A regional public health laboratory service runs blood tests in 96-well assay plates and is tendering for bench plate washers for its district laboratories.
The washer fills and empties all 96 wells of a plate together, so that every sample soaks for the same time.

1. We need 300 a year, at a middle price. Bought-in wear parts must be catalogue sizes that more than one supplier can offer.
2. It takes ANSI/SLAS plates: 127.76 x 85.48 x 14.35 mm, 12 x 8 wells at 9 mm pitch, 0.15 kg when filled. Well floors lie 3.5 to 3.7 mm above the plate's foot.
3. Emptying must reach to within 0.8 mm of every well floor and never touch it.
4. Changing from the loading to the emptying position may take 2 s at most.
5. Wash liquid and water arrive at 0.6 bar in 6 mm bore hoses. Waste leaves through an 8 mm bore hose to a bottle at 0.8 bar vacuum. Two bottle floats have 3.5 mm plugs.
6. Supply is 115 V through a detachable C13 cord. The washer itself draws 50 W at most, and feeds our pump from a switched C13 outlet.
7. It may be 200 mm wide, 280 mm high and 500 mm deep, with the plate in place and hose connections included, but not the cord. One person carries it: 10 kg at most.
8. It must stand a hand pressing 30 N on the plate, and 15 N on any hand catch.
9. Powered motion may press on a hand with 100 N at most, and must let go when power fails. Stop must work even if the controller hangs, and only a deliberate start may end it.
10. Salty wash liquid will be spilled. It must not reach mains parts.
11. Staff must be able to take off whatever enters the wells or carries the plate without tools, and to brush out the waste channels with ordinary hand tools.
12. Priming must not use up a plate: at least 90 ml has to be caught.

**Design reasoning**

**What the brief fixes**

The hard numbers are the last 0.8 mm above the well floor, the 200 mm width and the 100 N on a hand. The liquid loads are small: 0.6 bar on a 12 mm connection is 113 mm² x 0.06 = 7 N, and in the head's chamber 7784 mm² x 0.06 = 467 N, or 58 N on each of eight M4 screws. The worst mechanical case is a hand pressing 30 N on a plate drawn out for loading.

**Reaching 96 wells at one moment**

1. *All 96 wells have their own needles.* A strip of eight needles is cheaper, but it visits twelve columns in turn, so soak times differ, and it needs a second axis.
2. *The head stands still and the plate rises.* Lowering the head would move about 1.9 kg and two hoses. Table and carrier come to about 1.15 kg and have no hoses.
3. *Electrics go above and behind the head.* An 80 mm transformer beside a 180 mm body would make 260 mm. From the bench up come the lift, the deck at 85 mm, the open throat, the head, and a shelf at 186.5 mm with all mains parts above it.

**Two liquids in an 11.5 mm plate**

4. *Each well has a long suction needle and a short filling needle.* The long one is 1.3 mm across and stands out 14 mm; the short one is 0.8 mm and stands out 3 mm. With the plate at the emptying height, the short tips clear its top by 0.65 mm.
5. *Twelve 5 mm galleries serve the suction needles, offset 1.4 mm from them.* The short needles stand 2.4 mm to the other side, and their holes pass between the galleries to a flat chamber on top. A gallery centred on its needles would reach 2.5 mm out and cut into the short needles' holes. The offset leaves 0.9 mm of wall.
6. *The galleries run straight through and are plugged at both ends*, so a brush passes. Each of the 24 plugs has its O-ring ahead of the thread, which keeps the thread dry.
7. *Block and cap are 6061, hard anodised, with a silicone gasket between.* Milled lands on the cap set the gap: 1.5 mm of gasket in 1.15 mm is a 23% squeeze, however hard the screws are pulled.
8. *The head slides forward off two acetal rails.* Two O-ringed couplings join its liquid ways, and a sprung lever catches a pin behind it. Pressing the lever 8 degrees frees the head.

**A lift that is exact but yields**

9. *The screw is a four-start Tr8 x 8.* A Tr8 x 2 would hold the table without current, but then it would also hold a trapped hand. At 0.12 N m it could push 2π x 0.12 / 0.002 = 377 N before friction, still about 125 N at one third efficiency. The screw is bought plain, in a size that several suppliers list, and its 5 mm journal is turned here; for a screw with a ready journal no second supplier is known.
10. *The motor is a NEMA 17 with a 1:1 belt, set to stall at 0.12 N m.* Running torque is 0.086 N m: 2π x 0.086 / 0.008 x 0.55 = 37 N. The lift needs less than 17.5 N (weight 11.3, plate 1.5, bush friction up to 4.5).
11. *Two 8 mm rods, 100 mm apart, guide the carriage in acetal bushes 25 mm long.* Play of 0.06 mm over 25 mm tilts the plate 0.15 mm at a corner well, 64 mm from the middle between the rods.
12. *Three threaded sleeves level the lift from under the floor*, 1 mm each way. Slots in the floor let it shift 1.5 mm each way across, to centre wells under needles.
13. *Circlips on the rods are the upper stop.* There the tips are still 3.95 mm above the nest. At 3.8 mm a 3.7 mm well floor would have 0.1 mm left, and 0.15 mm of tilt would use it up. The emptying height is 0.05 mm lower.

**Getting the plate in and out**

14. *An acetal carrier grips the edges of the lift table in two grooves*, so it can't tip when drawn out for loading. A ball plunger and a stop bar fix its home position. With 30 N on the front edge of a plate drawn out 120 mm, the load lies 121 mm ahead of the table: 3630 N mm on a web 158 x 4.18 mm gives 8 MPa, against about 60 for acetal.
15. *A milled tray with a plate's outline catches priming liquid.* The suction needles empty it.

**Water below, mains above**

16. *Three spring-closed valves stand on a drawer at the rear*, which plugs into a manifold on the deck. Four screws free it.
17. *The deck's opening has a 7 mm upturned rear edge*, and the floor has four drain holes.
18. *Inlet, outlet, switches and float sockets sit in the shelf's upturned rear wall*, so mains wiring is finished on the bench. An earthed guard walls off the float sockets.
19. *The stop key clears a latch that drops a relay* feeding motor driver and valves, whatever the controller does. Only the start key sets it again.
20. *Cables and hoses.* Motor and sensor leads rise at the right rear of the throat through grommets. Valve leads have a loop, so the drawer comes out before they are unplugged. Suction hose is 8 x 14 mm, thick enough not to collapse.

**Making 300 a year**

No piece repays a mould at this number.
- Housing: 5052 sheet, laser cut and bent. Side plates are 3.42 mm, panels 1.52 mm. Flanges carry pressed-in nuts, and slits relieve the bends where a flange stops short of the sheet's end.
- Head, coupling block, lift frame, carriage: milled 6061. Bores that must line up are cut in one setting.
- Carrier, manifold, rails, tray: milled acetal, with inside corners left round for the cutter.
- Plugs, pillars, sleeves, rods, bushes, couplings, the screw's journal: turned.
- Needles: cut from 316 tube and bonded against shoulders. The long ones are ground to one length.
- Bought: motor, plain screw and nut, belt, 625 bearings, valves, hose fittings, O-rings, transformer, mains parts.

**Assembly**

1. Build the lift on its frame and screw it to the floor.
2. Add left side, deck, lift table, bulkhead with manifold, coupling block and head hoses.
3. Close with the right side and add the feet.
4. Slide in the finished head, then fit springs and release lever.
5. Add the wired shelf, rear panel, valve drawer and cover.
6. Slide on the carrier, and level the lift from below.

**Service**

- Carrier and head come off by hand.
- A floor hatch reaches belt and motor screws.
- Levelling needs the washer on blocks, a 2.5 mm key for the clamping screws and a 5 mm key for the sleeves.

**Check against the brief**

1. Catalogue wear parts: met for O-rings, belt, bearings and the plain Tr8 x 8 screw with its nut. Missed for the plug-in valves, for which a second supplier is still to be found. They need threaded ports and turned spigots, whose fit in the drawer is to be worked out. Gasket and bushes are made to drawing. Price: not costed.
2. Plate: met; the nest is 128.3 x 86 mm for 127.76 x 85.48.
3. Needle gap: 0.3 to 0.5 mm nominal, 0.15 to 0.65 mm with tilt. To be tested. Missed with the carrier pushed in on top of the table, where nothing keeps the needles off the well floors.
4. Time: 23 mm at 20 mm/s is 1.15 s of the 2 allowed; ramps of only 20 / 0.85 = 24 mm/s² would fill the rest. Met.
5. Hoses and floats: met, with barbs for 6 and 8 mm bore and two 3.5 mm sockets. Flow is to be tested.
6. Power: 24 V x 1.6 A = 38 W before the transformer's losses; to be measured. The inlet takes a C13 cord, and the outlet has its own switch. Whether the 6 A fuse carries the pump is to be asked of the buyer.
7. Size: met at 180 x 249 x 443.5 mm, of 200 x 280 x 500. Mass: the aim is 8 kg, the estimate about 9 kg, the limit 10 kg; to be weighed.
8. 30 N on the plate: missed. The carrier stands it when drawn out 120 mm for loading, but nothing stops it there, and from 190 mm on it lifts off the table. A hand-released catch must stop it at 120 mm; its place and its release are to be worked out. With the moving weight, 43 N x 0.008 / 2π = 0.055 N m against 0.12 held. 15 N on the lever: met at 36 MPa, against 205 for 304 steel; both catches still to come must bear it too.
9. Hand force: 94 N x 0.65 = 61 N at stall, so 50 N upward and 73 N downward with the table's weight. Met by calculation against 100 N; force and release are to be tested. Stop: met for lift and valves, open for the pump outlet.
10. Spills: mains parts lie above the wet bay. To be tested.
11. Cleaning: met; carrier and head come off by hand, and a 3 mm key opens galleries and collector.
12. Priming: met, 107 ml to the brim for 90 asked.

**Weak spots to be mended**

- At the upper stop, a 3.7 mm well floor has 0.25 mm left, and with tilt only 0.25 - 0.15 = 0.1 mm. Whether needle lengths and levelling keep within that is to be worked out.
- A carrier pushed in on top of the table lies 5.8 mm high. Nothing bars it; it doesn't click, and the lift stalls against the needles. A sensor must keep the lift down until the carrier is home in its grooves; it costs a lead and a board input. Its place, clear of spills and of the moving table, and what it senses on the carrier are to be worked out.
- Missed: the head has no catch at the end of its rails and must be carried off. A catch on the rails, released by hand, must hold it before it can drop. How it holds the head, yet lets it slide on from the front, is to be worked out.
- With the carrier off, a 2 mm gap on each side of the table lets spills reach the lift. The deck's opening must become narrower than the 136 mm table, yet clear the 124 mm carriage and its shift.
- The stop key leaves the pump outlet live. The buyer must say whether stop is to cut it too; that would take another relay.

Still missing from the model that follows are both catches, the carrier's sensor, the narrower deck opening and the valves with threaded ports. They must be in it before we release it.

design.py (build123d, millimetres) builds the pieces and their assembly, and ends with product, the parts list, where each made piece names the folder of its shop programs. Its other words: bodies: what moves as one, the first standing still; joins: how the copies of a body hold; joints: a tree, each at 0 in the pose drawn; after: joints that move first; stops: copies that meet at the end of a range; couples: gears, screws, belts and cables; followers: pushed along until they touch; springs: their two ends; cables: drawn only; order: each copy with the way it comes from, and how far; show: about six seconds of the product at work; comes_out: pulls right out; beside: lies by the product; yearly: how many are made in a year; spec: the ratings, loads, sizes and flows of such a product; drives: what moves each axis; tools: tool points with their payload; unit: two parts of one bought reducer or screw. Part 1 of 4:

FILE: design.py
"""Benchtop washer for 96-well microplates: a fixed needle head over a carrier that a stepper motor lifts."""
import math

from build123d import *


SIDES = (-1, 1)
PITCH = {3: 0.5, 4: 0.7, 5: 0.8, 6: 1.0}  # ISO metric coarse
CLEAR = {3: 3.4, 4: 4.5, 5: 5.5}  # clearance holes
SINK = {3: 6.8, 4: 9.1}  # countersinks for ISO 10642
CLINCH = {3: (4.2, 6.3, 1.5), 4: (5.4, 7.9, 2.0), 5: (6.4, 8.7, 2.0)}  # self-clinching nuts: shank, body, height

# Microplate, ANSI/SLAS 1 to 4, with 12 x 8 wells
PLATE_W, PLATE_D, PLATE_H, PLATE_R = 127.76, 85.48, 14.35, 3.2
WELL_PITCH, COLUMNS, ROWS = 9, 12, 8
NEST_W, NEST_D = 128.3, 86
TRAY_WALL, TRAY_FLOOR, TRAY_R, TRAY_AT = 2.5, 3.5, 7, (0, 480)  # the purge tray's floor lies as high as a well's

# Side plates and floor
WIDTH, HEIGHT, FOOT_H = 180, 249, 10
DEPTH = 406
SIDE_T, SIDE_R, SIDE_FLANGE = 3.42, 4.5, 32
X_IN = WIDTH / 2 - SIDE_T
BASE_TOP, NOSE_BOTTOM, NOSE_TOP = 88, 141, 188
THROAT, SLOPE_Z, SLOPE, EDGE_R = 136, 208.5, 50, 1.5
FLOOR_T, FLOOR_W = 2.28, 164
FLOOR_Z = FOOT_H + SIDE_T
FEET = [(side * 71, y) for y in (30, DEPTH - 30) for side in SIDES]
FLOOR_SCREWS = [(side * 71, y) for y in (52, 150, 345) for side in SIDES]  # metal on metal, beside the lift and behind it
DRAINS, DRAIN_D = [(side * 52, y) for y in (105, 340) for side in SIDES], 6
HATCH, HATCH_COVER, HATCH_SCREWS = (-22, 22, 64, 158), (-24.5, 24.5, 50, 172), [(0, 57), (0, 165)]  # under belt, pulleys and motor screws
LIFT_SHIFT = 3  # the lift's slots in the floor, to centre the wells under the needles

# Folded panels between the side plates
SHEET, BEND_R, FLANGE, NUT_LINE, RELIEF, INSET = 1.52, 2, 18, 11, 2, 3
BEND = SHEET + BEND_R
PANEL_X, WEB_X = X_IN - 0.3, X_IN - BEND  # half widths: of a free edge, and up to a flange's bend
PANEL_BOTTOM, DECK_Z = 16, 85.2
SLIT = 0.8  # bend reliefs at the deck's front corners
OPENING_W, OPENING_Y = 140, (42, 114)
DAM_H = 7  # the opening's rear edge is turned up, so that spills pass beside the lift
BULKHEAD_Y = 300
BULKHEAD_FLANGE = (20, 166)
REAR_Y = DEPTH - INSET
SHELF_Y, SHELF_Z = 168, 186.5
HOOD_Y, HOOD_Z = (128, 161.5), 202  # the shelf's front steps up over the latch and ends under the cover's lip
COVER_Z, LIP_Y, LIP_Z = HEIGHT - INSET, 125, 204
FLANGE_END = REAR_Y - FLANGE - RELIEF - 1  # the flanges of shelf and cover stop short of those at the rear
WALL_TOP, MAINS_Z = COVER_Z - SHEET - 0.2, 217.5  # the shelf's rear is turned up, and carries every mains part
PANEL_NUTS = {  # y and z of the screws through the side plates
    "deck": [(INSET + NUT_LINE, 47), (118, DECK_Z - NUT_LINE), (270, DECK_Z - NUT_LINE)],
    "bulkhead": [(BULKHEAD_Y + NUT_LINE, z) for z in (47, 149)],
    "rear": [(REAR_Y - NUT_LINE, z) for z in (47, 149)],
    "shelf": [(y, SHELF_Z - NUT_LINE) for y in (200, 361)] + [(REAR_Y - NUT_LINE, MAINS_Z)],
    "cover": [(y, COVER_Z - NUT_LINE) for y in (200, 361)],
}
GROMMET_HOLE, HARNESS = 16, (71, 260)
TIE_AT, TIE_Z = (79, 260.5), (119, 137)
VALVE_WAY, JACK_X = (24, 328), 34
FLOAT_WAYS = [(JACK_X, y) for y in (376, 312)]  # the float leads pass under the shelf, away from the mains
LEAD_WAYS, LEAD_WAY_HOLE, LEAD_WAY_BORE = [VALVE_WAY, *FLOAT_WAYS], 10, 7  # rubber grommets

# Keypad, on the cover's slope: x across, y up the slope
SLOPE_SIN, SLOPE_COS = math.sin(math.radians(SLOPE)), math.cos(math.radians(SLOPE))
KEYPAD = Plane((0, THROAT + INSET * SLOPE_SIN, SLOPE_Z - INSET * SLOPE_COS), (1, 0, 0), (0, -SLOPE_SIN, SLOPE_COS))
KEYPAD_W, KEYPAD_H, KEYPAD_Y, KEYPAD_BORDER = 157, 40, 26, 1.5
KEY_ROOM, FOIL, MEMBRANE = 1, 0.5, 0.18  # thickness of the spacer, the key foil and the clear membrane over both
DIGITS = [(-68.7 + 15.5 * k, 37.5) for k in range(4)]
DIGIT_W, DIGIT_H, DIGIT_T, WINDOW_H = 7.6, 12.7, 4.4, 11
KEYS = [(x, 15, 17, 12.5) for x in (-57.3, -34.1)] + [(5.8 + 19.5 * k, 36.3, 17, 12) for k in range(4)] + [(x, 15.3, 36, 14) for x in (16, 54.5)]
KEY_R, KEY_GAP, KEY_HINGE, KEY_HOLE = 4, 0.5, 1.2, 10
KEY_PITCH, KEY_SWITCH_H = 12, 5  # start and stop lie on three switches each, and every key touches its switch
KEY_SWITCHES = [[(x + k * KEY_PITCH, y) for k in ((-1, 0, 1) if w > 2 * KEY_PITCH else (0,))] for x, y, w, _ in KEYS]
KEY_POINTS = [point for points in KEY_SWITCHES for point in points]
DISPLAY_POSTS, DISPLAY_GAP = [(-73, 14), (-12, 14), (-12, 38), (35, 26), (74, 26)], 4
DISPLAY_W, DISPLAY_H, DISPLAY_Y, DISPLAY_PLUG = 158, 39, 26.5, (11, 26)

# Wash head: z from its underside
HEAD_W, HEAD_D, HEAD_Z = 172, 120, 149.5
BLOCK_H, GASKET_T, GASKET_GAP, CAP_H = 11.5, 1.5, 1.15, 25
GASKET_BAND, LAND_X, LAND_INSET = 3.5, (61.5, 76), 4.5  # the screws clamp two milled lands of the cap, which set the gasket's gap
GASKET_RIM, GASKET_INSET = 2, 2  # at the sides and the rear its rim stands in, so that its bulge clears the side plates and the coupling block
CAP_Z = HEAD_Z + BLOCK_H + GASKET_GAP
FIRST_ROW = 36
WELL_X = [(k - (COLUMNS - 1) / 2) * WELL_PITCH for k in range(COLUMNS)]
WELL_Y = [FIRST_ROW + k * WELL_PITCH for k in range(ROWS)]
LONG_D, LONG_WALL, LONG_OUT = 1.3, 0.2, 14
SHORT_D, SHORT_WALL, SHORT_OUT, SHORT_SHIFT = 0.8, 0.15, 3, -2.4
LONG_SEAT, LONG_WAY, SHORT_SEAT, SHORT_WAY = 2.4, 1, 6, 0.6  # each needle stands on a shoulder: its depth, and the bore beyond it
LONG_L, SHORT_L = LONG_OUT + LONG_SEAT, SHORT_OUT + SHORT_SEAT
BOND, NEEDLE_LEAD = 0.05, 0.3  # play for the adhesive, and the countersink that leads a needle in and then takes the adhesive
LONG_NEEDLES = [(x, y) for y in WELL_Y for x in WELL_X]
SHORT_NEEDLES = [(x + SHORT_SHIFT, y) for x, y in LONG_NEEDLES]
GALLERY_D, GALLERY_Z, GALLERY_SHIFT = 5, 5.2, 1.4
GALLERIES = [(x + GALLERY_SHIFT, GALLERY_Z) for x in WELL_X]
# The plugs and their ports, by depth from the head's face: the O-ring lies inboard, and keeps the thread dry
PLUG_D, RECESS_DEEP, PLUG_HEAD_D, PLUG_SUNK, PLUG_HEX = 7, 2, 5.3, 0.15, 3
PLUG_PITCH, PLUG_THREAD_END, PLUG_TAPPED, PLUG_PILOT, THREAD_LEAD = 0.75, 5.4, 6.55, 3.6, 0.7  # M7 x 0.75
SEAT_D, SEAT_DEEP = 6.35, 7.7  # the thread's core ends in a ball, which leads the O-ring in and seats the plug
SEAL_D, SEAL_DEEP, SEAL_PILOT, SEAL_PILOT_DEEP = 5.556, 11.5, 5.4, 12  # reamed 7/32 inch
PLUG_NECK_D, PLUG_NOSE_D, PLUG_L = 6, 5.45, 11.4
PLUG_RING, PLUG_GROOVE = (4, 1), (9.4, 10.7)  # bore and cord; the groove's two walls
CHAMBER = (-57, 55, 31, 100.5)  # feeds the short needles: x from, x to, y from, y to
CHAMBER_DEEP, CHAMBER_R = 2, 5
COLLECTOR, COLLECTOR_Z = (-53, 56, 104, 109), 2.2  # joins the twelve suction galleries
HEAD_SCREWS = [(side * 65, y) for side in SIDES for y in (10, 43, 77, 110)]
HEAD_SCREW_SEAT, HEAD_SCREW_BORE, HEAD_TAPPED = 4.3, 8, 10
HEAD_DOWELS, DOWEL_D, DOWEL_L, DOWEL_IN = [(side * 72, HEAD_D / 2) for side in SIDES], 3, 12, 6
GRIPS, GRIP_DEEP = [(x, x + 22, 17, 35, 7) for x in (-81, 59)], 4  # finger holds under the head: x from, x to, y from, y to, radius
RAIL_Z, RAIL_H, RAIL_T, RAIL_Y, RAIL_TAPS, RAIL_PLAY = 174.5, 12, 9.5, (10, 145), (22, 69), 0.1
FLARE, FLARE_L = 2, 8  # the mouths of the head's grooves
RAIL_X = X_IN - RAIL_T
GROOVE_X = RAIL_X - 0.3  # the couplings centre the head, so the grooves leave room for the bent panels' width
SOCKET_D, SOCKET_DEEP, SOCKET_LEAD, SOCKET_Z, BORE = 12, 8, 0.8, 173, 6
FILL_X, SUCTION_X, FILL_Y = -32, 32, 95  # the two couplings, and where the liquid drops into the chamber
SUCTION_Y = COLLECTOR[2] + BORE / 2

# Coupling block and head latch
CROSS_W, CROSS_T, CROSS_Z, RIB_TOP, RIB_T, RIB_GAP = 161, 19, (140, 182), 200, 6, 54
CROSS_SCREW, CROSS_TAPPED, PIVOT_TAPPED = HEAD_D + CROSS_T / 2, 10, 7.5
COLLAR_D, COLLAR_T, BARB_L, SUPPLY_HOSE, SUCTION_HOSE = 16, 3, 13, (6, 9), (8, 14)  # hoses: bore, outside; the thick one stands a full vacuum
LATCH_Z, LATCH_D, LATCH_NECK, LATCH_THREAD, LATCH_STUD, LATCH_RAKE, LATCH_PLAY, LATCH_L = 175.5, 10, 5, 6, 10, 20, 0.4, 45
LEVER_W, LEVER_T, LEVER_R, LEVER_Z, TAB_Y, TAB_KNEE, TAB_RISE = 49, 1.52, 1.6, 194.5, 75, 102, 20
PIVOT_Y, PIVOT_Z, PIVOT_D, PIVOT_L, PIVOT_IN, RELEASE = 132, 187.5, 4, 6, 7, 8
TOOTH_Y, TOOTH_W, CHEEK_L, CHEEK_H = 154, 14, 10, 11
PIVOT_BLOCK_W, PIVOT_BLOCK_H, REST_W, REST_Y = 45.4, 9.35, 34, 134.5
PIVOT_SCREWS, SPRINGS = [(side * 16, 124.5) for side in SIDES], [(side * 8, 124.5) for side in SIDES]
SPRING_D, SPRING_WIRE, SPRING_FREE, SPRING_COILS = 5, 0.7, 15.5, 8
SPRING_L = LEVER_Z - LEVER_T - CROSS_Z[1]

# Carrier: z from its underside
CARRIER_W, CARRIER_T, CARRIER_Z, CARRIER_Y, CARRIER_R = 180, 10, 98.5, (-21, 236), 2
TAIL_W, TAIL_Y, INSIDE_R, CARRIER_CHAMFER = 158, 134, 2.5, 0.8
RIM_H, RIM_T, RIM_W, BAY_W, BAY_END = 3.7, 2, 139, 122, 218
NEST_Y = (WELL_Y[0] + WELL_Y[-1] - NEST_D) / 2
LOCATOR_D, LOCATOR_OUT, LOCATOR_IN = 3, 4.7, 3.3
LOCATORS = [(side * (NEST_W + LOCATOR_D) / 2, 95) for side in SIDES]
NEST_LEAD, PAD_Y = 1.2, (NEST_Y + 9, NEST_Y + 15)  # the nest's lead-in, and two pads that centre the plate's front
CHANNEL_W, CHANNEL_Y, CHANNEL_R, GROOVE_H, GROOVE_R, GROOVE_PLAY = 127, 22, 10, 3.7, 12.5, 0.15
GROOVE_END = 216  # behind it the grooves are open below: the carrier's tail is laid on the table, and then pushed
RAMP_D, RAMP_L, RAMP = 6.35, 8, 8  # leads the detent's ball under the carrier: width of the flute, length, degrees
DETENT, DETENT_D, DETENT_L, DIMPLE_D, BALL_SEATED = (0, 215), 5, 12, 2.8, 0.08

# Lift
LIFT = (-2, 23.05)  # at the upper stop the needles end 3.95 over the nest, clear of well floors at 3.5 to 3.7 even when the table tilts
DISPENSE, ASPIRATE = 10.5, 23  # the two working heights are jogged and stored, in steps from home
TABLE_W, TABLE_T, TABLE_Z, TABLE_Y, TABLE_BEVEL = 136, 3.42, 100.9, (26, 250), 1.2
STOP_W, STOP_D, STOP_H = 95, 12, 12
STOP_Y = CARRIER_Y[1] + STOP_D / 2
STOP_DOWELS, STOP_DOWEL_D, STOP_DOWEL_L, STOP_DOWEL_IN = [(side * 20, STOP_Y) for side in SIDES], 4, 10, 3.8  # they take the carrier's blow
STOP_SCREWS, STOP_SEAT, STOP_BORE, STOP_WASHER = [(side * 32, STOP_Y) for side in SIDES], 6, 7.5, 0.5  # they only hold the bar down
SLOT_W = 3.6  # for M3
# The lift stands on three threaded sleeves, turned from under the floor: they level the plate to the needles, and set its gap at the upper stop
PILLARS = [(side * 48, 52) for side in SIDES] + [(0, 182)]
SLEEVE_D, SLEEVE_PITCH, SLEEVE_ROOT, SLEEVE_CORE = 8, 0.75, 7, 7.2  # M8 x 0.75, with its relief and its tap drill
SLEEVE_L, SLEEVE_RELIEF, SLEEVE_TAPPED, SLEEVE_GAP = 7.5, 1.6, 8.5, 1.5  # the gap under the pillar leaves 1 of setting each way
SLEEVE_COLLAR_D, SLEEVE_COLLAR, SLEEVE_SPIGOT, SLEEVE_PLAY = 15, 2, 1.8, 0.2  # the spigot lies in the floor's slot
SLEEVE_KEY, SLEEVE_SOCKET, PILLAR_HEX, PILLAR_L, PILLAR_WASHER = 5, 3.5, 12, 16.5, 1.2
SLEEVE_Z = FLOOR_Z + FLOOR_T + SLEEVE_COLLAR
FRAME_Z, FRAME_T, FRAME_R = SLEEVE_Z + SLEEVE_GAP + PILLAR_L, 8, 6
FRAME_TOP = FRAME_Z + FRAME_T
FRAME_W, FRAME_TAIL_W, FRAME_Y = 124, 44, (44, 113, 190)
AXIS_Y, ROD_X, ROD_D, ROD_SEAT, ROD_TOP = 76, 50, 8, 5, 98.3
RODS = [(side * ROD_X, AXIS_Y) for side in SIDES]
CARRIAGE_W, POST_W, CARRIAGE_Y = 124, 24, (46, 98)
CARRIAGE_Z, YOKE_Z = 47.4, (57, 68.5)
CARRIAGE_H = TABLE_Z - CARRIAGE_Z
BUSH_D, BUSH_L, BUSH_FLANGE_D, BUSH_FLANGE, BUSH_WELL = 12, 25, 15, 2, 15.5
CLIP_Z = CARRIAGE_Z + BUSH_L + LIFT[1]
TABLE_SCREWS, TABLE_TAPPED = [(side * ROD_X, y) for side in SIDES for y in (60, 91)], 10
BUFFER_Y, BUFFER_D, BUFFER_TOP, BUFFER_TAPPED, BUFFER_WAY, BUFFER_CHAMFER = 52.5, 7.5, 87.5, 11, 9, 0.5
BUFFER_L = BUFFER_TOP - FRAME_TOP + LIFT[0]
FLAG_T, FLAG_SCREWS, FLAG_SEAT = 0.91, [(51, 87), (65, 74)], 3.2
SENSOR = (CARRIAGE_W / 2 - POST_W - FLAG_T / 2, 106)
SENSOR_PITCH, FLAG_TIP = 19, 55.3
SENSOR_SCREWS = [(SENSOR[0] + side * SENSOR_PITCH / 2, SENSOR[1]) for side in SIDES]
SCREW_D, LEAD, JOURNAL_D, SCREW_TOP = 8, 8, 5, 96.5  # Tr8 x 8, four starts: too steep to lock itself
NUT_BARREL, NUT_FLANGE_D, NUT_FLANGE, NUT_L, NUT_CIRCLE = 10.2, 22, 3.5, 15, 16
NUT_SCREWS = [(side * NUT_CIRCLE / 2, AXIS_Y) for side in SIDES]
BEARING_D, BEARING_W, BEARING_RING = 16, 5, 8.5  # 625-2RS
HOUSING_D, HOUSING_PILOT, HOUSING_FLANGE_D, HOUSING_FLANGE, HOUSING_LIP, LIP_BORE = 21, 2, 35, 4, 1.5, 13
HOUSING_SCREWS = [(14 * math.cos(math.radians(a)), 14 * math.sin(math.radians(a))) for a in (90, 210, 330)]
BEARING_Z = FRAME_TOP - HOUSING_PILOT
PULLEY_TEETH, PULLEY_L, PULLEY_TOP, BELT_TEETH, BELT_PITCH, BELT_W = 20, 16, FRAME_Z - 1, 79, 2, 6  # GT2
BELT_CENTRES = (BELT_TEETH - PULLEY_TEETH) * BELT_PITCH / 2
MOTOR_Y, MOTOR_SLOT = AXIS_Y + BELT_CENTRES, 4  # the slots tighten the belt
MOTOR_S, MOTOR_L, MOTOR_PITCH, MOTOR_PILOT, MOTOR_SHAFT, MOTOR_CAPS = 42.3, 34, 31, 22, 24, (8, 9)  # NEMA 17
MOTOR_SCREWS = [(a * MOTOR_PITCH / 2, MOTOR_Y + b * MOTOR_PITCH / 2) for a in SIDES for b in SIDES]

# Valves and hoses
PORT_X, PORT_Z = (-29, 0, 29), 95  # wash, water, vacuum
MANIFOLD_X, MANIFOLD_D, MANIFOLD_H = (-86, 60), 29, 21
MANIFOLD_TOP = DECK_Z + MANIFOLD_H
ELBOWS = [(-71, 280), (PORT_X[2], 280)]
PIPE_D, PIPE_PITCH, PIPE_TAPPED = 10, 1, 9  # M10 x 1 ports
SPIGOT_D, SPIGOT_DEEP, SPIGOT_HOLE, SPIGOT_LEAD = 10, 10, 14, 1.2  # spigot and socket each have this lead-in
MANIFOLD_SCREWS, MANIFOLD_TAPPED = [(side * 52, 100) for side in SIDES], 10.5
VALVE_Y, VALVE_W, VALVE_L, VALVE_BELOW, VALVE_STROKE, VALVE_SEAT = 320.5, 26, 30, 13, 2, 6
VALVE_HOLES = [(-8, -8), (8, 8)]
VALVE_FLOAT, VALVE_SHOULDER, VALVE_SCREW_IN = 0.5, 2, 6  # shoulder screws leave each valve free to find its own socket
# The valves, their hoses and the unions make one drawer, which plugs into the manifold through a window in the rear panel
BRACKET_W, BRACKET_Y, DRAWER_WAY, DRAWER_FACE = 90, 306, (-47, 47, 75, 156), (-62, 62, 85, 164)  # x from, x to, z from, z to
DRAWER_SCREWS = [(side * 55, z) for side in SIDES for z in (92, 157)]
UNION_D, UNION_NECK = 12, 8
FILL_ELBOW_TURN, FILL_BARB = 12, (7, 16.5)  # the barb: height of its axis, root
SUCTION_ELBOW_TURN, SUCTION_ARM, SUCTION_KNEE, SUCTION_RISE = -65, (23, 18), 26, 50  # the arm: height, length; the knee's reach, and its barb's slope
STEM_D, STEM_IN = 10, 11  # the knee's stem in the arm

SWITCHES, SWITCH_CUT = [(62, MAINS_Z - side * 13) for side in SIDES], (28.5, 22)  # washer and pump
JACKS, JACK_HOLE = [(JACK_X, z) for _, z in SWITCHES], 6.2
GUARD_W, GUARD_Y, GUARD_T, GUARD_R, GUARD_FOOT, GUARD_GAP = 24, 368, 0.91, 1, 14, 0.3  # walls the jacks off from the mains
GUARD_SCREWS = [(JACK_X + side * 4.5, GUARD_Y - 8) for side in SIDES]
INLET, INLET_CUT, OUTLET, OUTLET_CUT, LUG = (-2, MAINS_Z), (27.5, 32), (-58, MAINS_Z), (24.5, 31), 20  # IEC 60320
MAINS_SCREWS = [(INLET[0] + side * LUG, INLET[1]) for side in SIDES] + [(OUTLET[0], OUTLET[1] + side * LUG) for side in SIDES]
TOROID, TOROID_D, TOROID_H, TOROID_SEAT = (-35, 308), 80, 35, 31
SHELF_EARTH, REAR_EARTH, COVER_EARTH = (-74, 352), (-35, 212), (-60, 300)
LOOM_Y, LOOM_PITCH, LOOM_TIES = 350.5, 2.1, [(36, 214), (24, 214), (-36, 229)]  # the mains wires are tied at the switches, the inlet and the outlet
LINK_Y = 357  # the two links from switch to switch turn here
BOARD_T, MAIN_AT, MAIN_W, MAIN_D, MAIN_POST = 1.6, (-9, 218), 138, 72, 10
MAIN_HOLES = [(a * 64, b * 31) for a in SIDES for b in SIDES]
MAIN_Z = SHELF_Z - SHEET + MAIN_POST
PLUG_ROW, PLUG_H, RIBBON_PLUG, RIBBON_H = 29, 10, (20, -28), 13
PAIR_PLUGS, SENSOR_PLUG, MOTOR_PLUG = (-52, -22, -10, 2, 14, 26), 38, 52  # 18 V, three valves, two floats

UP, DOWN = (Align.CENTER, Align.CENTER, Align.MIN), (Align.CENTER, Align.CENTER, Align.MAX)
CUT = Mode.SUBTRACT


# ---------------------------------------------------------------- places and features

def at(point, toward=(0, 0, 1), x_dir=None):
    """A place whose z axis points the given way."""
    return Plane(point, x_dir or ((0, 1, 0) if toward[0] else (1, 0, 0)), toward).location


def facing_up(points, z):
    return [at((x, y, z)) for x, y in points]


def facing_down(points, z):
    return [at((x, y, z), (0, 0, -1)) for x, y in points]


def facing_front(points, y):
    return [at((x, y, z), (0, -1, 0)) for x, z in points]


def facing_rear(points, y):
    return [at((x, y, z), (0, 1, 0), (-1, 0, 0)) for x, z in points]


def facing_sides(points, x, way=1):
    """The same places on both sides, facing out (or in), left side first."""
    return [at((side * x, y, z), (side * way, 0, 0)) for side in SIDES for y, z in points]


def block(x0, x1, y0, y1, z0, z1, mode=Mode.ADD):
    with Locations(((x0 + x1) / 2, (y0 + y1) / 2, (z0 + z1) / 2)):
        Box(abs(x1 - x0), abs(y1 - y0), abs(z1 - z0), mode=mode)


def drilled(places, d, depth, point=False):
    with Locations(*places):
        Cylinder(d / 2, depth, align=DOWN, mode=CUT)
    if point:
        with Locations(*[place * Pos(0, 0, -depth) for place in places]):
            Cone(0, d / 2, 0.3 * d, align=DOWN, mode=CUT)


def tapped(places, d, depth):
    """Blind threads, with the tap drill two pitches deeper."""
    drilled(places, d, depth)
    drilled(places, d - PITCH[d], depth + 2 * PITCH[d], point=True)


def chamfered(places, d, size=0.5):
    """A lead-in or countersink of 90 degrees at the mouth of a hole."""
    with Locations(*places):
        Cone(d / 2, d / 2 + size, size, align=DOWN, mode=CUT)


def countersunk(places, d, depth):
    drilled(places, CLEAR[d], depth)
    chamfered(places, CLEAR[d], (SINK[d] - CLEAR[d]) / 2)


def outline(corners):
    """A face from corners (x, y) or (x, y, radius), counter-clockwise."""
    with BuildSketch() as face:
        Polygon(*[corner[:2] for corner in corners], align=None)
        for x, y, *radius in corners:
            if radius and radius[0]:
                fillet(face.vertices().sort_by_distance((x, y, 0))[0], radius[0])
    return face.sketch


def oblong(x0, x1, y0, y1, r=0):
    return [(x0, y0, r), (x1, y0, r), (x1, y1, r), (x0, y1, r)]


def both_sides(right):
    """A symmetric outline from its right half, front to rear."""
    return right + [(-x, *rest) for x, *rest in reversed(right)]


def prism(corners, z0, z1, mode=Mode.ADD, plane=Plane.XY):
    extrude(plane.offset(z0) * outline(corners), amount=z1 - z0, dir=plane.z_dir, mode=mode)


def turned(profile, mode=Mode.ADD):
    """Revolves corners (radius, z) about z."""
    revolve(Plane.XZ * outline(profile), Axis.Z, mode=mode)


def hexagon(across, z0, z1, mode=Mode.ADD):
    r = across / math.sqrt(3)
    prism([(r * math.cos(k * math.pi / 3), r * math.sin(k * math.pi / 3)) for k in range(6)], z0, z1, mode)


def folded(line, t=SHEET, r=BEND_R):
    """The section of a bent sheet: one face follows the line, and the metal lies to its right."""
    points = [Vector(*p) for p in line]
    ways = [(b - a).normalized() for a, b in zip(points, points[1:])]
    near, far = [], []
    for p, a, b in zip(points, ways[:1] + ways, ways + ways[-1:]):
        q = p + Vector(a.Y + b.Y, -a.X - b.X) * (t / (1 + a.dot(b)))
        turn = a.cross(b).Z
        radii = (0, 0) if abs(turn) < 1e-6 else (r, r + t) if turn > 0 else (r + t, r)
        near.append((p.X, p.Y, radii[0]))
        far.append((q.X, q.Y, radii[1]))
    return far + near[::-1]


def side_flanges(origin, along, normal, length, half=X_IN, t=SHEET, r=BEND_R, height=FLANGE, reliefs=(0, 0), nose=0):
    """Folds both side edges of a face away from its normal, from the origin over a length."""
    along, normal, bend = Vector(along), Vector(normal), t + r
    leg = [(0, -bend), (0, -height, nose), (length, -height, nose), (length, -bend)]
    for side in SIDES:
        out = Vector(side, 0, 0)
        corner = Vector(origin) + out * half
        flat = lambda u, v, w: corner + along * u + out * v + normal * w
        notch = [(-reliefs[0], 1), (-reliefs[0], -bend - 1), (0, -bend - 1), (0, -bend), (length, -bend), (length, -bend - 1), (length + reliefs[1], -bend - 1), (length + reliefs[1], 1)]
        notch = (notch[:4] if reliefs[0] else [notch[0], notch[3]]) + (notch[4:] if reliefs[1] else [notch[4], notch[7]])
        extrude(Face(Wire.make_polygon([flat(u, v, 0) for u, v in notch])), amount=t, dir=-normal, mode=CUT)
        edge = Face(Wire.make_polygon([flat(u, -bend, w) for u, w in ((0, 0), (length, 0), (length, -t), (0, -t))]))
        revolve(edge, Axis(flat(0, -bend, -bend), normal.cross(out)), 90)
        upright = Plane(corner, along, along.cross(normal))
        extrude(upright * outline(leg), amount=t, dir=-out)


def flange_holes(panel):
    drilled(facing_sides(PANEL_NUTS[panel], X_IN), CLINCH[4][0], SHEET)


# ---------------------------------------------------------------- housing

SIDE_SCREWS = [point for points in PANEL_NUTS.values() for point in points]
RAIL_SCREWS = [(y, RAIL_Z) for y in (*RAIL_TAPS, CROSS_SCREW)]


def make_right_side():
    knee, crest = FOOT_H + SIDE_T + SIDE_R, THROAT + (HEIGHT - SLOPE_Z) * SLOPE_COS / SLOPE_SIN
    shape = [(0, knee), (DEPTH, knee), (DEPTH, HEIGHT, 3), (crest, HEIGHT, 3), (THROAT, SLOPE_Z, 3), (0, NOSE_TOP, EDGE_R), (0, NOSE_BOTTOM, EDGE_R),
             (THROAT, NOSE_BOTTOM, 2), (THROAT, BASE_TOP, 2), (0, BASE_TOP, EDGE_R)]
    with BuildPart() as plate:
        prism(shape, X_IN, WIDTH / 2, plane=Plane.YZ)
        prism(folded([(WIDTH / 2, knee + 1), (WIDTH / 2, FOOT_H), (WIDTH / 2 - SIDE_FLANGE, FOOT_H)], SIDE_T, SIDE_R), -DEPTH, 0, plane=Plane.XZ)
        countersunk([at((WIDTH / 2, y, z), (1, 0, 0)) for y, z in SIDE_SCREWS + RAIL_SCREWS], 4, SIDE_T)
        drilled(facing_up([(x, y) for x, y in FEET + FLOOR_SCREWS if x > 0], FLOOR_Z), CLEAR[4], SIDE_T)
    return plate.part


def make_left_side():
    with BuildPart() as plate:
        add(mirror(make_right_side(), Plane.YZ, mode=Mode.PRIVATE))
    return plate.part


def make_floor():
    with BuildPart() as floor:
        prism(oblong(-FLOOR_W / 2, FLOOR_W / 2, INSET, REAR_Y, 2), 0, FLOOR_T)
        prism(oblong(*HATCH, 4), 0, FLOOR_T, CUT)
        drilled(facing_up(FEET + FLOOR_SCREWS + HATCH_SCREWS, FLOOR_T), CLINCH[4][0], FLOOR_T)
        drilled(facing_up(DRAINS, FLOOR_T), DRAIN_D, FLOOR_T)
        with BuildSketch(), Locations(*PILLARS):
            SlotCenterToCenter(LIFT_SHIFT, SLEEVE_D)
        extrude(amount=FLOOR_T, mode=CUT)
    return floor.part


def make_hatch_cover():
    with BuildPart() as cover:
        prism(oblong(*HATCH_COVER, 4), 0, SHEET)
        drilled(facing_up(HATCH_SCREWS, SHEET), CLEAR[4], SHEET)
    return cover.part


def make_deck():
    end, foot, relief = BULKHEAD_Y - 0.2, FLOOR_Z + SIDE_R, BEND + SLIT
    inside, start = X_IN - SHEET - 0.2, INSET + FLANGE + SLIT
    (front, dam), half = OPENING_Y, OPENING_W / 2
    with BuildPart() as deck:
        prism(folded([(INSET, PANEL_BOTTOM), (INSET, DECK_Z), (end, DECK_Z)]), SLIT - WEB_X, WEB_X - SLIT, plane=Plane.YZ)
        block(-WEB_X, WEB_X, INSET, INSET + SHEET, PANEL_BOTTOM, DECK_Z - relief)
        side_flanges((0, INSET, foot), (0, 0, 1), (0, -1, 0), DECK_Z - 0.5 - foot)  # they run up past the top bend, and close the corners
        block(-inside, inside, INSET + relief, end, DECK_Z - SHEET, DECK_Z)
        side_flanges((0, start, DECK_Z), (0, 1, 0), (0, 0, 1), end - start, reliefs=(SLIT, 0))
        prism(both_sides([(half, front, 1), (half, dam + relief)]), DECK_Z - SHEET, DECK_Z, CUT)
        prism(folded([(dam + relief, DECK_Z - SHEET), (dam, DECK_Z - SHEET), (dam, DECK_Z + DAM_H)]), SHEET - half, half - SHEET, plane=Plane.YZ)
        drilled(facing_up([HARNESS], DECK_Z), GROMMET_HOLE, SHEET)
        flange_holes("deck")
    return deck.part


def make_bulkhead():
    with BuildPart() as wall:
        block(-WEB_X, WEB_X, BULKHEAD_Y, BULKHEAD_Y + SHEET, PANEL_BOTTOM, SHELF_Z - SHEET - 0.2)
        side_flanges((0, BULKHEAD_Y, BULKHEAD_FLANGE[0]), (0, 0, 1), (0, -1, 0), BULKHEAD_FLANGE[1] - BULKHEAD_FLANGE[0])
        drilled(facing_front([(x, PORT_Z) for x in PORT_X], BULKHEAD_Y), SPIGOT_HOLE, SHEET)
        drilled(facing_front(MANIFOLD_SCREWS, BULKHEAD_Y), CLEAR[4], SHEET)
        flange_holes("bulkhead")
    return wall.part


def make_rear_panel():
    top, foot = SHELF_Z - SHEET - 0.2, FLOOR_Z + SIDE_R
    with BuildPart() as panel:
        block(-WEB_X, WEB_X, REAR_Y - SHEET, REAR_Y, PANEL_BOTTOM, top)
        side_flanges((0, REAR_Y, foot), (0, 0, 1), (0, 1, 0), top - foot)
        prism(oblong(*DRAWER_WAY, 2), -REAR_Y, SHEET - REAR_Y, CUT, Plane.XZ)
        drilled(facing_rear(DRAWER_SCREWS, REAR_Y), CLINCH[4][0], SHEET)
        flange_holes("rear")
    return panel.part


MAIN_POSTS = [(MAIN_AT[0] + x, MAIN_AT[1] + y) for x, y in MAIN_HOLES]


def make_shelf():  # roofs every hose and coupling, and carries the electrics
    (front, step), inside, underside = HOOD_Y, REAR_Y - SHEET, SHELF_Z - SHEET
    with BuildPart() as shelf:
        prism(folded([(front, HOOD_Z), (step, HOOD_Z), (step, SHELF_Z), (SHELF_Y, SHELF_Z)]), -PANEL_X, PANEL_X, plane=Plane.YZ)
        block(-WEB_X, WEB_X, SHELF_Y, REAR_Y - BEND - SLIT, underside, SHELF_Z)
        side_flanges((0, SHELF_Y, SHELF_Z), (0, 1, 0), (0, 0, 1), FLANGE_END - SHELF_Y, reliefs=(RELIEF, RELIEF))
        prism(folded([(FLANGE_END + RELIEF, SHELF_Z), (inside, SHELF_Z), (inside, WALL_TOP)]), SLIT - WEB_X, WEB_X - SLIT, plane=Plane.YZ)
        block(-WEB_X, WEB_X, inside, REAR_Y, underside + BEND + SLIT, WALL_TOP)
        side_flanges((0, REAR_Y, SHELF_Z), (0, 0, 1), (0, 1, 0), WALL_TOP - SHELF_Z)
        drilled(facing_up([HARNESS], SHELF_Z), GROMMET_HOLE, SHEET)
        drilled(facing_up(LEAD_WAYS, SHELF_Z), LEAD_WAY_HOLE, SHEET)
        drilled(facing_up(MAIN_POSTS + GUARD_SCREWS, SHELF_Z) + facing_rear(MAINS_SCREWS, REAR_Y), CLINCH[3][0], SHEET)
        drilled(facing_up([TOROID], SHELF_Z), CLINCH[5][0], SHEET)
        drilled(facing_up([SHELF_EARTH], SHELF_Z) + facing_rear([REAR_EARTH], REAR_Y), 4, SHEET)
        with Locations(*facing_rear(SWITCHES, REAR_Y)):
            Box(*SWITCH_CUT, SHEET, align=DOWN, mode=CUT)
        for (x, z), (w, h) in ((INLET, INLET_CUT), (OUTLET, OUTLET_CUT)):
            prism(oblong(x - w / 2, x + w / 2, z - h / 2, z + h / 2, 2), -REAR_Y, -inside, CUT, Plane.XZ)
        drilled(facing_rear(JACKS, REAR_Y), JACK_HOLE, SHEET)
        flange_holes("shelf")
    return shelf.part


def make_jack_guard():
    """Three bare walls round the jacks and their grommet, from shelf to cover; its screws earth it."""
    bend, top, deep = GUARD_T + GUARD_R, WALL_TOP - SHELF_Z - GUARD_GAP, REAR_Y - SHEET - GUARD_Y - GUARD_GAP
    web = GUARD_W / 2 - bend
    with BuildPart() as guard:
        prism(folded([(-GUARD_FOOT, GUARD_T), (0, GUARD_T), (0, top)], GUARD_T, GUARD_R), SLIT - web, web - SLIT, plane=Plane.YZ)
        block(-web, web, 0, GUARD_T, bend + SLIT, top)
        side_flanges((0, 0, GUARD_GAP), (0, 0, 1), (0, -1, 0), top - GUARD_GAP, GUARD_W / 2, GUARD_T, GUARD_R, deep, nose=BEND_R)
        drilled(facing_up([(x - JACK_X, y - GUARD_Y) for x, y in GUARD_SCREWS], GUARD_T), CLEAR[3], GUARD_T)
    return guard.part


def on_keypad(points, height=0):
    return [KEYPAD.location * Pos(x, y, height) for x, y, *_ in points]


def make_top_cover():
    foot = KEYPAD.origin
    crest = foot.Y + (COVER_Z - foot.Z) * SLOPE_COS / SLOPE_SIN
    start = crest + 10
    with BuildPart() as cover:
        prism(folded([(LIP_Y, LIP_Z), (foot.Y, foot.Z), (crest, COVER_Z), (REAR_Y, COVER_Z)]), -PANEL_X, PANEL_X, plane=Plane.YZ)
        side_flanges((0, start, COVER_Z), (0, 1, 0), (0, 0, 1), FLANGE_END - start, reliefs=(RELIEF, RELIEF))
        with Locations(*on_keypad(DIGITS)):
            Box(DIGIT_W + 0.8, DIGIT_H + 0.8, SHEET, align=DOWN, mode=CUT)
        drilled(on_keypad(KEY_POINTS), KEY_HOLE, SHEET)
        drilled(on_keypad(DISPLAY_POSTS), CLINCH[3][0], SHEET)
        drilled(facing_up([COVER_EARTH], COVER_Z), 4, SHEET)
        flange_holes("cover")
    return cover.part


def keypad_film(border, t):
    w, h = KEYPAD_W / 2 - border, KEYPAD_H / 2 - border
    prism(oblong(-w, w, KEYPAD_Y - h, KEYPAD_Y + h, 0.5), 0, t)


def digit_windows(across, high, r, t):
    for x, y in DIGITS:
        prism(oblong(x - across / 2, x + across / 2, y - high / 2, y + high / 2, r), 0, t, CUT)


def key_shape(x, y, w, h, grow=0):
    w, h = w / 2 + grow, h / 2 + grow
    return [(x - w, y - h, KEY_R + grow), (x + w, y - h, 0.5 + grow), (x + w, y + h, KEY_R + grow), (x - w, y + h, 0.5 + grow)]


def make_keypad_spacer():
    with BuildPart() as spacer:
        keypad_film(0, KEY_ROOM)
        digit_windows(DIGIT_W + 0.6, DIGIT_H + 0.6, 0.3, KEY_ROOM)
        for key in KEYS:
            prism(key_shape(*key, 0.3), 0, KEY_ROOM, CUT)  # room for the key to sink
    return spacer.part


def make_keypad_membrane():
    """One unbroken clear film over keys and digits; its adhesive is left off the keys."""
    with BuildPart() as membrane:
        keypad_film(KEYPAD_BORDER, MEMBRANE)
    return membrane.part


def make_keypad_foil():
    with BuildPart() as foil:
        keypad_film(KEYPAD_BORDER, FOIL)
        digit_windows(DIGIT_W, WINDOW_H, 1, FOIL)
        for x, y, w, h in KEYS:  # each key is a tongue that hangs on two hinges at its upper edge
            prism(key_shape(x, y, w, h), 0, FOIL, CUT)
            prism(key_shape(x, y, w, h, -KEY_GAP), 0, FOIL)
            with Locations(*[(x + side * w / 5, y + (h - KEY_GAP) / 2) for side in SIDES]):
                Box(KEY_HINGE, 2 * KEY_GAP, FOIL, align=UP)
    return foil.part


# ---------------------------------------------------------------- wash head

def on_seat(d):
    """How deep a port's ball seat has this diameter."""
    return SEAT_DEEP + math.sqrt(SEAT_D**2 - d**2) / 2


def plug_port():
    """Recess and thread, ball seat, and the reamed bore for the O-ring."""
    seat, seal, pilot = SEAT_D / 2, SEAL_D / 2, SEAL_PILOT / 2
    with BuildSketch() as section:
        with BuildLine():
            Polyline((seal, -on_seat(SEAL_D)), (seal, -SEAL_DEEP), (pilot, -SEAL_DEEP), (pilot, -SEAL_PILOT_DEEP), (0, -SEAL_PILOT_DEEP - 0.3 * SEAL_PILOT), (0, 0),
                     (PLUG_D / 2, 0), (PLUG_D / 2, -PLUG_TAPPED), (seat, -PLUG_TAPPED), (seat, -SEAT_DEEP))
            RadiusArc((seat, -SEAT_DEEP), (seal, -on_seat(SEAL_D)), seat)
        make_face()
    return Plane.XZ * section.sketch


def needle_seat(d, seat, way, end):
    """Countersink, seat and shoulder, and the way on to the liquid."""
    r = (d + BOND) / 2
    return Plane.XZ * outline([(0, 0), (r + NEEDLE_LEAD, 0), (r, NEEDLE_LEAD), (r, seat), (way / 2, seat), (way / 2, end), (0, end)])


def bored(places, section):
    """Takes a hole of this half section out at each place."""
    hole = revolve(section, Axis.Z, mode=Mode.PRIVATE)
    with Locations(*places):
        add(hole, mode=CUT)


PLUG_PORTS = facing_front(GALLERIES, 0) + facing_rear(GALLERIES, HEAD_D)


def make_needle_block():
    with BuildPart() as plate:
        block(-HEAD_W / 2, HEAD_W / 2, 0, HEAD_D, 0, BLOCK_H)
        prism(oblong(*CHAMBER, CHAMBER_R), BLOCK_H - CHAMBER_DEEP, BLOCK_H, CUT)
        prism(oblong(*COLLECTOR, INSIDE_R), COLLECTOR_Z, BLOCK_H, CUT)
        for grip in GRIPS:
            prism(oblong(*grip), 0, GRIP_DEEP, CUT)
        drilled(facing_down(HEAD_SCREWS, 0), CLEAR[4], BLOCK_H)
        drilled(facing_down(HEAD_SCREWS, 0), HEAD_SCREW_BORE, HEAD_SCREW_SEAT)
        drilled(facing_up(HEAD_DOWELS, BLOCK_H), DOWEL_D - 0.02, DOWEL_IN + 1, point=True)
        drilled(PLUG_PORTS[:COLUMNS], GALLERY_D, HEAD_D)
        bored(PLUG_PORTS, plug_port())
        bored(LONG_NEEDLES, needle_seat(LONG_D, LONG_SEAT, LONG_WAY, GALLERY_Z))  # into the galleries
        bored(SHORT_NEEDLES, needle_seat(SHORT_D, SHORT_SEAT, SHORT_WAY, BLOCK_H))  # between them, into the chamber
    return plate.part


def make_gasket():
    """Narrow bands with room to bulge: round the rim, the chamber and the collector. The cap's lands stand in its two side windows."""
    band, half, inner, collector_end = GASKET_BAND, HEAD_W / 2, -CHAMBER[0], SUCTION_Y + BORE / 2
    edge, end = half - GASKET_INSET, HEAD_D - GASKET_INSET
    with BuildPart() as gasket:
        prism(both_sides([(half, 0), (half, band), (edge, band), (edge, end)]), 0, GASKET_T)  # flush along the head's face
        for side in SIDES:
            block(side * (inner + band), side * (edge - GASKET_RIM), band, end - GASKET_RIM, 0, GASKET_T, CUT)
        for front, rear in ((band, CHAMBER[2] - band), (collector_end + band, end - GASKET_RIM)):
            block(-inner, inner, front, rear, 0, GASKET_T, CUT)
        prism(oblong(*CHAMBER, CHAMBER_R), 0, GASKET_T, CUT)
        prism(oblong(*COLLECTOR[:3], collector_end, INSIDE_R), 0, GASKET_T, CUT)
    return gasket.part


LANDS = [oblong(*sorted(side * x for x in LAND_X), LAND_INSET, HEAD_D - LAND_INSET, 2) for side in SIDES]


def rail_groove():
    """Seen from the side: flared at the rear, blind toward the head's face."""
    z, half, front, throat = RAIL_Z - CAP_Z, RAIL_H / 2 + RAIL_PLAY, RAIL_Y[0] - 3, HEAD_D - FLARE_L
    return [(front, z - half, 5), (throat, z - half), (HEAD_D, z - half - FLARE), (HEAD_D, z + half + FLARE), (throat, z + half), (front, z + half, 5)]


def make_head_cap():
    z = SOCKET_Z - CAP_Z
    sockets = facing_rear([(FILL_X, z), (SUCTION_X, z)], HEAD_D)
    with BuildPart() as cap:
        block(-HEAD_W / 2, HEAD_W / 2, 0, HEAD_D, 0, CAP_H)
        for land in LANDS:
            prism(land, -GASKET_GAP, 0)
        prism(rail_groove(), GROOVE_X, HEAD_W / 2, CUT, Plane.YZ)
        prism(rail_groove(), -HEAD_W / 2, -GROOVE_X, CUT, Plane.YZ)
        drilled(sockets, SOCKET_D, SOCKET_DEEP)
        chamfered(sockets, SOCKET_D, SOCKET_LEAD)
        for socket, x, y in zip(sockets, (FILL_X, SUCTION_X), (FILL_Y, SUCTION_Y)):
            drilled([socket], BORE + 1, HEAD_D - y + BORE / 2 + 1, point=True)
            drilled(facing_down([(x, y)], 0), BORE, z)
        tapped(facing_rear([(0, LATCH_Z - CAP_Z)], HEAD_D), LATCH_THREAD, LATCH_STUD + 2)
        tapped(facing_down(HEAD_SCREWS, -GASKET_GAP), 4, HEAD_TAPPED)
        drilled(facing_down(HEAD_DOWELS, -GASKET_GAP), DOWEL_D + 0.03, DOWEL_IN + 1, point=True)
    return cap.part


def needle(d, wall, length):
    with BuildPart() as tube:
        Cylinder(d / 2, length, align=UP)
        Hole(d / 2 - wall)
    return tube.part


def make_long_needle():
    return needle(LONG_D, LONG_WALL, LONG_L)


def make_short_needle():
    return needle(SHORT_D, SHORT_WALL, SHORT_L)


def plug_profile():
    """From the nose to the head; z = 0 on the block's face."""
    r, nose, neck, head, groove = PLUG_D / 2, PLUG_NOSE_D / 2, PLUG_NECK_D / 2, PLUG_HEAD_D / 2, PLUG_RING[0] / 2
    near, far = PLUG_GROOVE
    return [(nose - 0.2, -PLUG_L), (nose, 0.2 - PLUG_L), (nose, -far), (groove, -far), (groove, -near), (nose, -near), (neck, -on_seat(PLUG_NECK_D)), (neck, -PLUG_THREAD_END),
            (r, r - neck - PLUG_THREAD_END), (r, neck - r - RECESS_DEEP), (neck, -RECESS_DEEP), (head, -RECESS_DEEP), (head, -PLUG_SUNK - 0.2), (head - 0.2, -PLUG_SUNK)]


def make_gallery_plug():
    with BuildPart() as plug:
        turned([(0, -PLUG_L), *plug_profile(), (0, -PLUG_SUNK)])
        drilled(facing_up([(0, 0)], -PLUG_SUNK), PLUG_HEX, PLUG_PILOT, point=True)
        hexagon(PLUG_HEX, -PLUG_SUNK - PLUG_HEX, 0, CUT)
    return plug.part


def latch_profile():
    """From the stud's tip to the nose; z = 0 on the head's rear face."""
    r, neck, stud, root = LATCH_D / 2, LATCH_NECK / 2, LATCH_THREAD / 2, LATCH_THREAD / 2 - THREAD_LEAD
    rake = math.tan(math.radians(LATCH_RAKE))
    foot = TOOTH_Y + LEVER_T + LATCH_PLAY - HEAD_D  # the shoulder is raked to the tooth's swing
    return [(0, -LATCH_STUD), (root, -LATCH_STUD), (stud, THREAD_LEAD - LATCH_STUD), (stud, -2), (root, -2), (root, 0), (r, 0), (r, foot - 4), (neck, foot - 4),
            (neck, foot), (r, foot + (r - neck) * rake), (r, foot + 2.5), (1.5, LATCH_L), (0, LATCH_L)]


LATCH_BAR_HOLE = (3, 25)  # for a tommy bar: size, place


def make_latch_pin():
    with BuildPart() as pin:
        turned(latch_profile())
        drilled([at((LATCH_D, 0, LATCH_BAR_HOLE[1]), (1, 0, 0))], LATCH_BAR_HOLE[0], 2 * LATCH_D)
    return pin.part


# ---------------------------------------------------------------- head mount and latch

def rail_outline():
    return [(RAIL_Y[0], -RAIL_H / 2, 5), (RAIL_Y[1], -RAIL_H / 2, 1), (RAIL_Y[1], RAIL_H / 2, 1), (RAIL_Y[0], RAIL_H / 2, 5)]


def make_head_rail():
    with BuildPart() as rail:
        prism(rail_outline(), 0, RAIL_T)
        drilled(facing_up([(y, 0) for y in RAIL_TAPS], RAIL_T), 4, RAIL_T)
        drilled(facing_up([(CROSS_SCREW, 0)], RAIL_T), CLEAR[4], RAIL_T)
    return rail.part


RAIL_NOTCH = (RAIL_Z - RAIL_H / 2 - RAIL_PLAY, RAIL_Z + RAIL_H / 2 + RAIL_PLAY)

def make_coupling_block():
    couplings = facing_front([(FILL_X, SOCKET_Z), (SUCTION_X, SOCKET_Z)], 0)
    guide = facing_front([(0, LATCH_Z)], 0)
    with BuildPart() as cross:
        block(-CROSS_W / 2, CROSS_W / 2, 0, CROSS_T, CROSS_Z[0], RIB_TOP)
        block(-CROSS_W, CROSS_W, RIB_T, CROSS_T, CROSS_Z[1], RIB_TOP, CUT)  # leaves a splash rib
        block(-RIB_GAP / 2, RIB_GAP / 2, 0, RIB_T, CROSS_Z[1], RIB_TOP, CUT)  # for the lever
        for side in SIDES:
            block(side * RAIL_X, side * CROSS_W, 0, CROSS_T, *RAIL_NOTCH, CUT)
        drilled(couplings, SOCKET_D, CROSS_T)
        drilled(couplings, COLLAR_D + 0.5, COLLAR_T)
        drilled(guide, LATCH_D + 0.3, CROSS_T)
        chamfered(guide, LATCH_D + 0.3)
        tapped(facing_sides([(CROSS_SCREW - HEAD_D, RAIL_Z)], RAIL_X), 4, CROSS_TAPPED)
        tapped(facing_up([(x, y - HEAD_D) for x, y in PIVOT_SCREWS], CROSS_Z[1]), 3, PIVOT_TAPPED)
    return cross.part


def barb(hose, z, way=1):
    """Corners of a hose barb, from its root at z to its tip."""
    r = hose[0] / 2
    return [(radius, z + way * h) for radius, h in ((r, 0), (r, BARB_L - 5), (r + 0.4, BARB_L - 5), (r - 0.2, BARB_L))]


COUPLING_TAIL = CROSS_T + 3


def coupling_profile(hose):
    """From the nose, which enters the head, to the barb; z = 0 on the block's front face."""
    r, nose = SOCKET_D / 2 - 0.03, 0.5 - SOCKET_DEEP
    return [(r - 0.6, nose), (r, nose + 1), (r, nose + 2.5), (4.75, nose + 2.5), (4.75, nose + 4.5), (r, nose + 4.5), (r, 0.1), (COLLAR_D / 2, 0.1), (COLLAR_D / 2, COLLAR_T), (r, COLLAR_T),
            (r, CROSS_T), (5.75, CROSS_T), (5.75, CROSS_T + 1.1), (r, CROSS_T + 1.1), (r, COUPLING_TAIL), *barb(hose, COUPLING_TAIL)]


def coupling(hose):
    profile = coupling_profile(hose)
    with BuildPart() as nipple:
        turned([(hose[0] / 2 - 1, profile[0][1]), *profile, (hose[0] / 2 - 1, profile[-1][1])])
    return nipple.part


def make_fill_coupling():
    return coupling(SUPPLY_HOSE)


def make_suction_coupling():
    return coupling(SUCTION_HOSE)


PIVOT_SEAT = 3.25  # counterbores in the pivot block


def make_pivot_block():
    """The lever rests on its rear step, and meets its front edge when pressed."""
    with BuildPart() as pivot:
        block(-PIVOT_BLOCK_W / 2, PIVOT_BLOCK_W / 2, HEAD_D, HEAD_D + CROSS_T, 0, PIVOT_BLOCK_H)
        block(-REST_W / 2, REST_W / 2, REST_Y, HEAD_D + CROSS_T, 0, SPRING_L)
        drilled(facing_up(SPRINGS, PIVOT_BLOCK_H), SPRING_D + 0.6, PIVOT_BLOCK_H)
        drilled(facing_up(PIVOT_SCREWS, PIVOT_BLOCK_H), CLEAR[3], PIVOT_BLOCK_H)
        drilled(facing_up(PIVOT_SCREWS, PIVOT_BLOCK_H), 6, PIVOT_SEAT)
        tapped(facing_sides([(PIVOT_Y, PIVOT_Z - CROSS_Z[1])], PIVOT_BLOCK_W / 2), 3, PIVOT_IN + 2)
    return pivot.part


def make_release_lever():
    tip, back = LEVER_Z + (TAB_KNEE - TAB_Y) * math.tan(math.radians(TAB_RISE)), TOOTH_Y + LEVER_T
    line = [(TAB_Y, tip), (TAB_KNEE, LEVER_Z), (back, LEVER_Z), (back, LATCH_Z + LATCH_NECK / 2 + 0.3)]
    with BuildPart() as lever:
        prism(folded(line, LEVER_T, LEVER_R), -LEVER_W / 2, LEVER_W / 2, plane=Plane.YZ)
        for side in SIDES:  # narrowed to the tooth
            corners = [(LEVER_W / 2, PIVOT_Y + 9), (LEVER_W, PIVOT_Y + 9), (LEVER_W, back + 1), (TOOTH_W / 2, back + 1), (TOOTH_W / 2, TOOTH_Y - 5)]
            prism([(side * x, y) for x, y in corners][::side], LATCH_Z, LEVER_Z, CUT)
        side_flanges((0, PIVOT_Y - CHEEK_L / 2, LEVER_Z), (0, 1, 0), (0, 0, 1), CHEEK_L, LEVER_W / 2, LEVER_T, LEVER_R, CHEEK_H, reliefs=(1.5, 1.5), nose=3)
        drilled(facing_sides([(PIVOT_Y, PIVOT_Z)], LEVER_W / 2), PIVOT_D + 0.2, LEVER_T)
    return lever.part


def make_lever_spring():
    with BuildPart() as spring:
        Cylinder(SPRING_D / 2, SPRING_L, align=UP)
        Hole(SPRING_D / 2 - SPRING_WIRE)
    return spring.part


# ---------------------------------------------------------------- carrier

CHANNEL_DEEP = TABLE_Z + TABLE_T - CARRIER_Z


def carrier_outline():
    front, rear = CARRIER_Y
    return both_sides([(CARRIER_W / 2, front, CARRIER_R), (CARRIER_W / 2, TAIL_Y, CARRIER_R), (TAIL_W / 2, TAIL_Y, INSIDE_R), (TAIL_W / 2, rear, CARRIER_R)])


def rim_outside():
    step = NEST_Y + NEST_D + RIM_T
    return both_sides([(RIM_W / 2, NEST_Y - RIM_T, 2), (RIM_W / 2, step, 2), (BAY_W / 2, step, INSIDE_R), (BAY_W / 2, BAY_END, 2)])


def nest_side():
    """From the front wall, past the pad, to the shoulder."""
    wall, pad, (first, last) = RIM_W / 2 - RIM_T, NEST_W / 2, PAD_Y
    return [(wall, NEST_Y, INSIDE_R), (wall, first - wall + pad, INSIDE_R), (pad, first, 2), (pad, last, 2), (wall, last + wall - pad, INSIDE_R), (wall, NEST_Y + NEST_D, INSIDE_R)]


def rim_inside():
    """The nest, whose front wall and two shoulders hold the plate, and the drip bay behind it."""
    bay = BAY_W / 2 - RIM_T
    return both_sides(nest_side() + [(bay, NEST_Y + NEST_D, 0.5), (bay, BAY_END - RIM_T, INSIDE_R)])


def groove_mouth():
    half = TABLE_W / 2 + GROOVE_PLAY
    return oblong(-half, half, GROOVE_END, CARRIER_Y[1] + 3 * CHANNEL_R, CHANNEL_R)


def channel(width, r):
    return [(-width / 2, CHANNEL_Y, r), (width / 2, CHANNEL_Y, r), (width / 2, CARRIER_Y[1]), (-width / 2, CARRIER_Y[1])]


def make_carrier():
    with BuildPart() as carrier:
        prism(carrier_outline(), 0, CARRIER_T)
        chamfer(carrier.faces().sort_by(Axis.Z)[-1].edges(), CARRIER_CHAMFER)
        prism(rim_outside(), CARRIER_T, CARRIER_T + RIM_H)
        prism(both_sides(nest_side()), CARRIER_T, CARRIER_T + RIM_H, CUT)
        chamfer(carrier.faces().sort_by(Axis.Z)[-1].inner_wires()[0].edges(), NEST_LEAD)
        prism(rim_inside(), CARRIER_T, CARRIER_T + RIM_H, CUT)
        prism(channel(CHANNEL_W, CHANNEL_R), 0, CHANNEL_DEEP, CUT)
        prism(channel(TABLE_W + 2 * GROOVE_PLAY, GROOVE_R), CHANNEL_DEEP - GROOVE_H, CHANNEL_DEEP, CUT)  # grips the table's edges
        prism(groove_mouth(), 0, CHANNEL_DEEP, CUT)
        drilled(facing_up(LOCATORS, CARRIER_T), LOCATOR_D - 0.1, LOCATOR_IN)
        with Locations(*facing_down([DETENT], CHANNEL_DEEP)):  # the ball's seat
            Cone(0, DIMPLE_D / 2, DIMPLE_D / 2, align=DOWN, mode=CUT)
        with Locations(Pos(DETENT[0], CARRIER_Y[1] - RAMP_L, CHANNEL_DEEP - RAMP_D / 2) * Rot(RAMP - 90, 0, 0)):
            Cylinder(RAMP_D / 2, 3 * RAMP_L, mode=CUT)
    return carrier.part


def tray_basin():
    return oblong(TRAY_WALL - PLATE_W / 2, PLATE_W / 2 - TRAY_WALL, TRAY_WALL - PLATE_D / 2, PLATE_D / 2 - TRAY_WALL, TRAY_R)


TRAY_OUTLINE = oblong(-PLATE_W / 2, PLATE_W / 2, -PLATE_D / 2, PLATE_D / 2, PLATE_R)


def make_purge_tray():
    """Takes the plate's place for purging and cleaning; it holds 105 ml, and the long needles empty it as it fills."""
    with BuildPart() as tray:
        prism(TRAY_OUTLINE, 0, PLATE_H)
        prism(tray_basin(), TRAY_FLOOR, PLATE_H, CUT)
    return tray.part


def locator_profile():
    """Its foot is knurled, to hold in the acetal."""
    r = LOCATOR_D / 2
    return [(0, -LOCATOR_IN), (r - 0.3, -LOCATOR_IN), (r, 0.3 - LOCATOR_IN), (r, LOCATOR_OUT, r - 0.3), (0, LOCATOR_OUT)]


def make_plate_locator():
    with BuildPart() as pin:
        turned(locator_profile())
    return pin.part


# ---------------------------------------------------------------- lift

TABLE_OUTLINE = both_sides([(TABLE_W / 2, TABLE_Y[0], GROOVE_R), (TABLE_W / 2, TABLE_Y[1], 6)])


def make_lift_table():
    with BuildPart() as table:
        prism(TABLE_OUTLINE, 0, TABLE_T)
        chamfer(table.edges().filter_by(Plane.XY), TABLE_BEVEL)  # leads the carrier's grooves on
        countersunk(facing_up(TABLE_SCREWS, TABLE_T), 4, TABLE_T)
        countersunk(facing_up([(0, BUFFER_Y)], TABLE_T), 3, TABLE_T)
        drilled(facing_up(STOP_SCREWS, TABLE_T), 3, TABLE_T)
        drilled(facing_up(STOP_DOWELS, TABLE_T), STOP_DOWEL_D - 0.02, TABLE_T)
        drilled(facing_up([DETENT], TABLE_T), DETENT_D, TABLE_T)
    return table.part
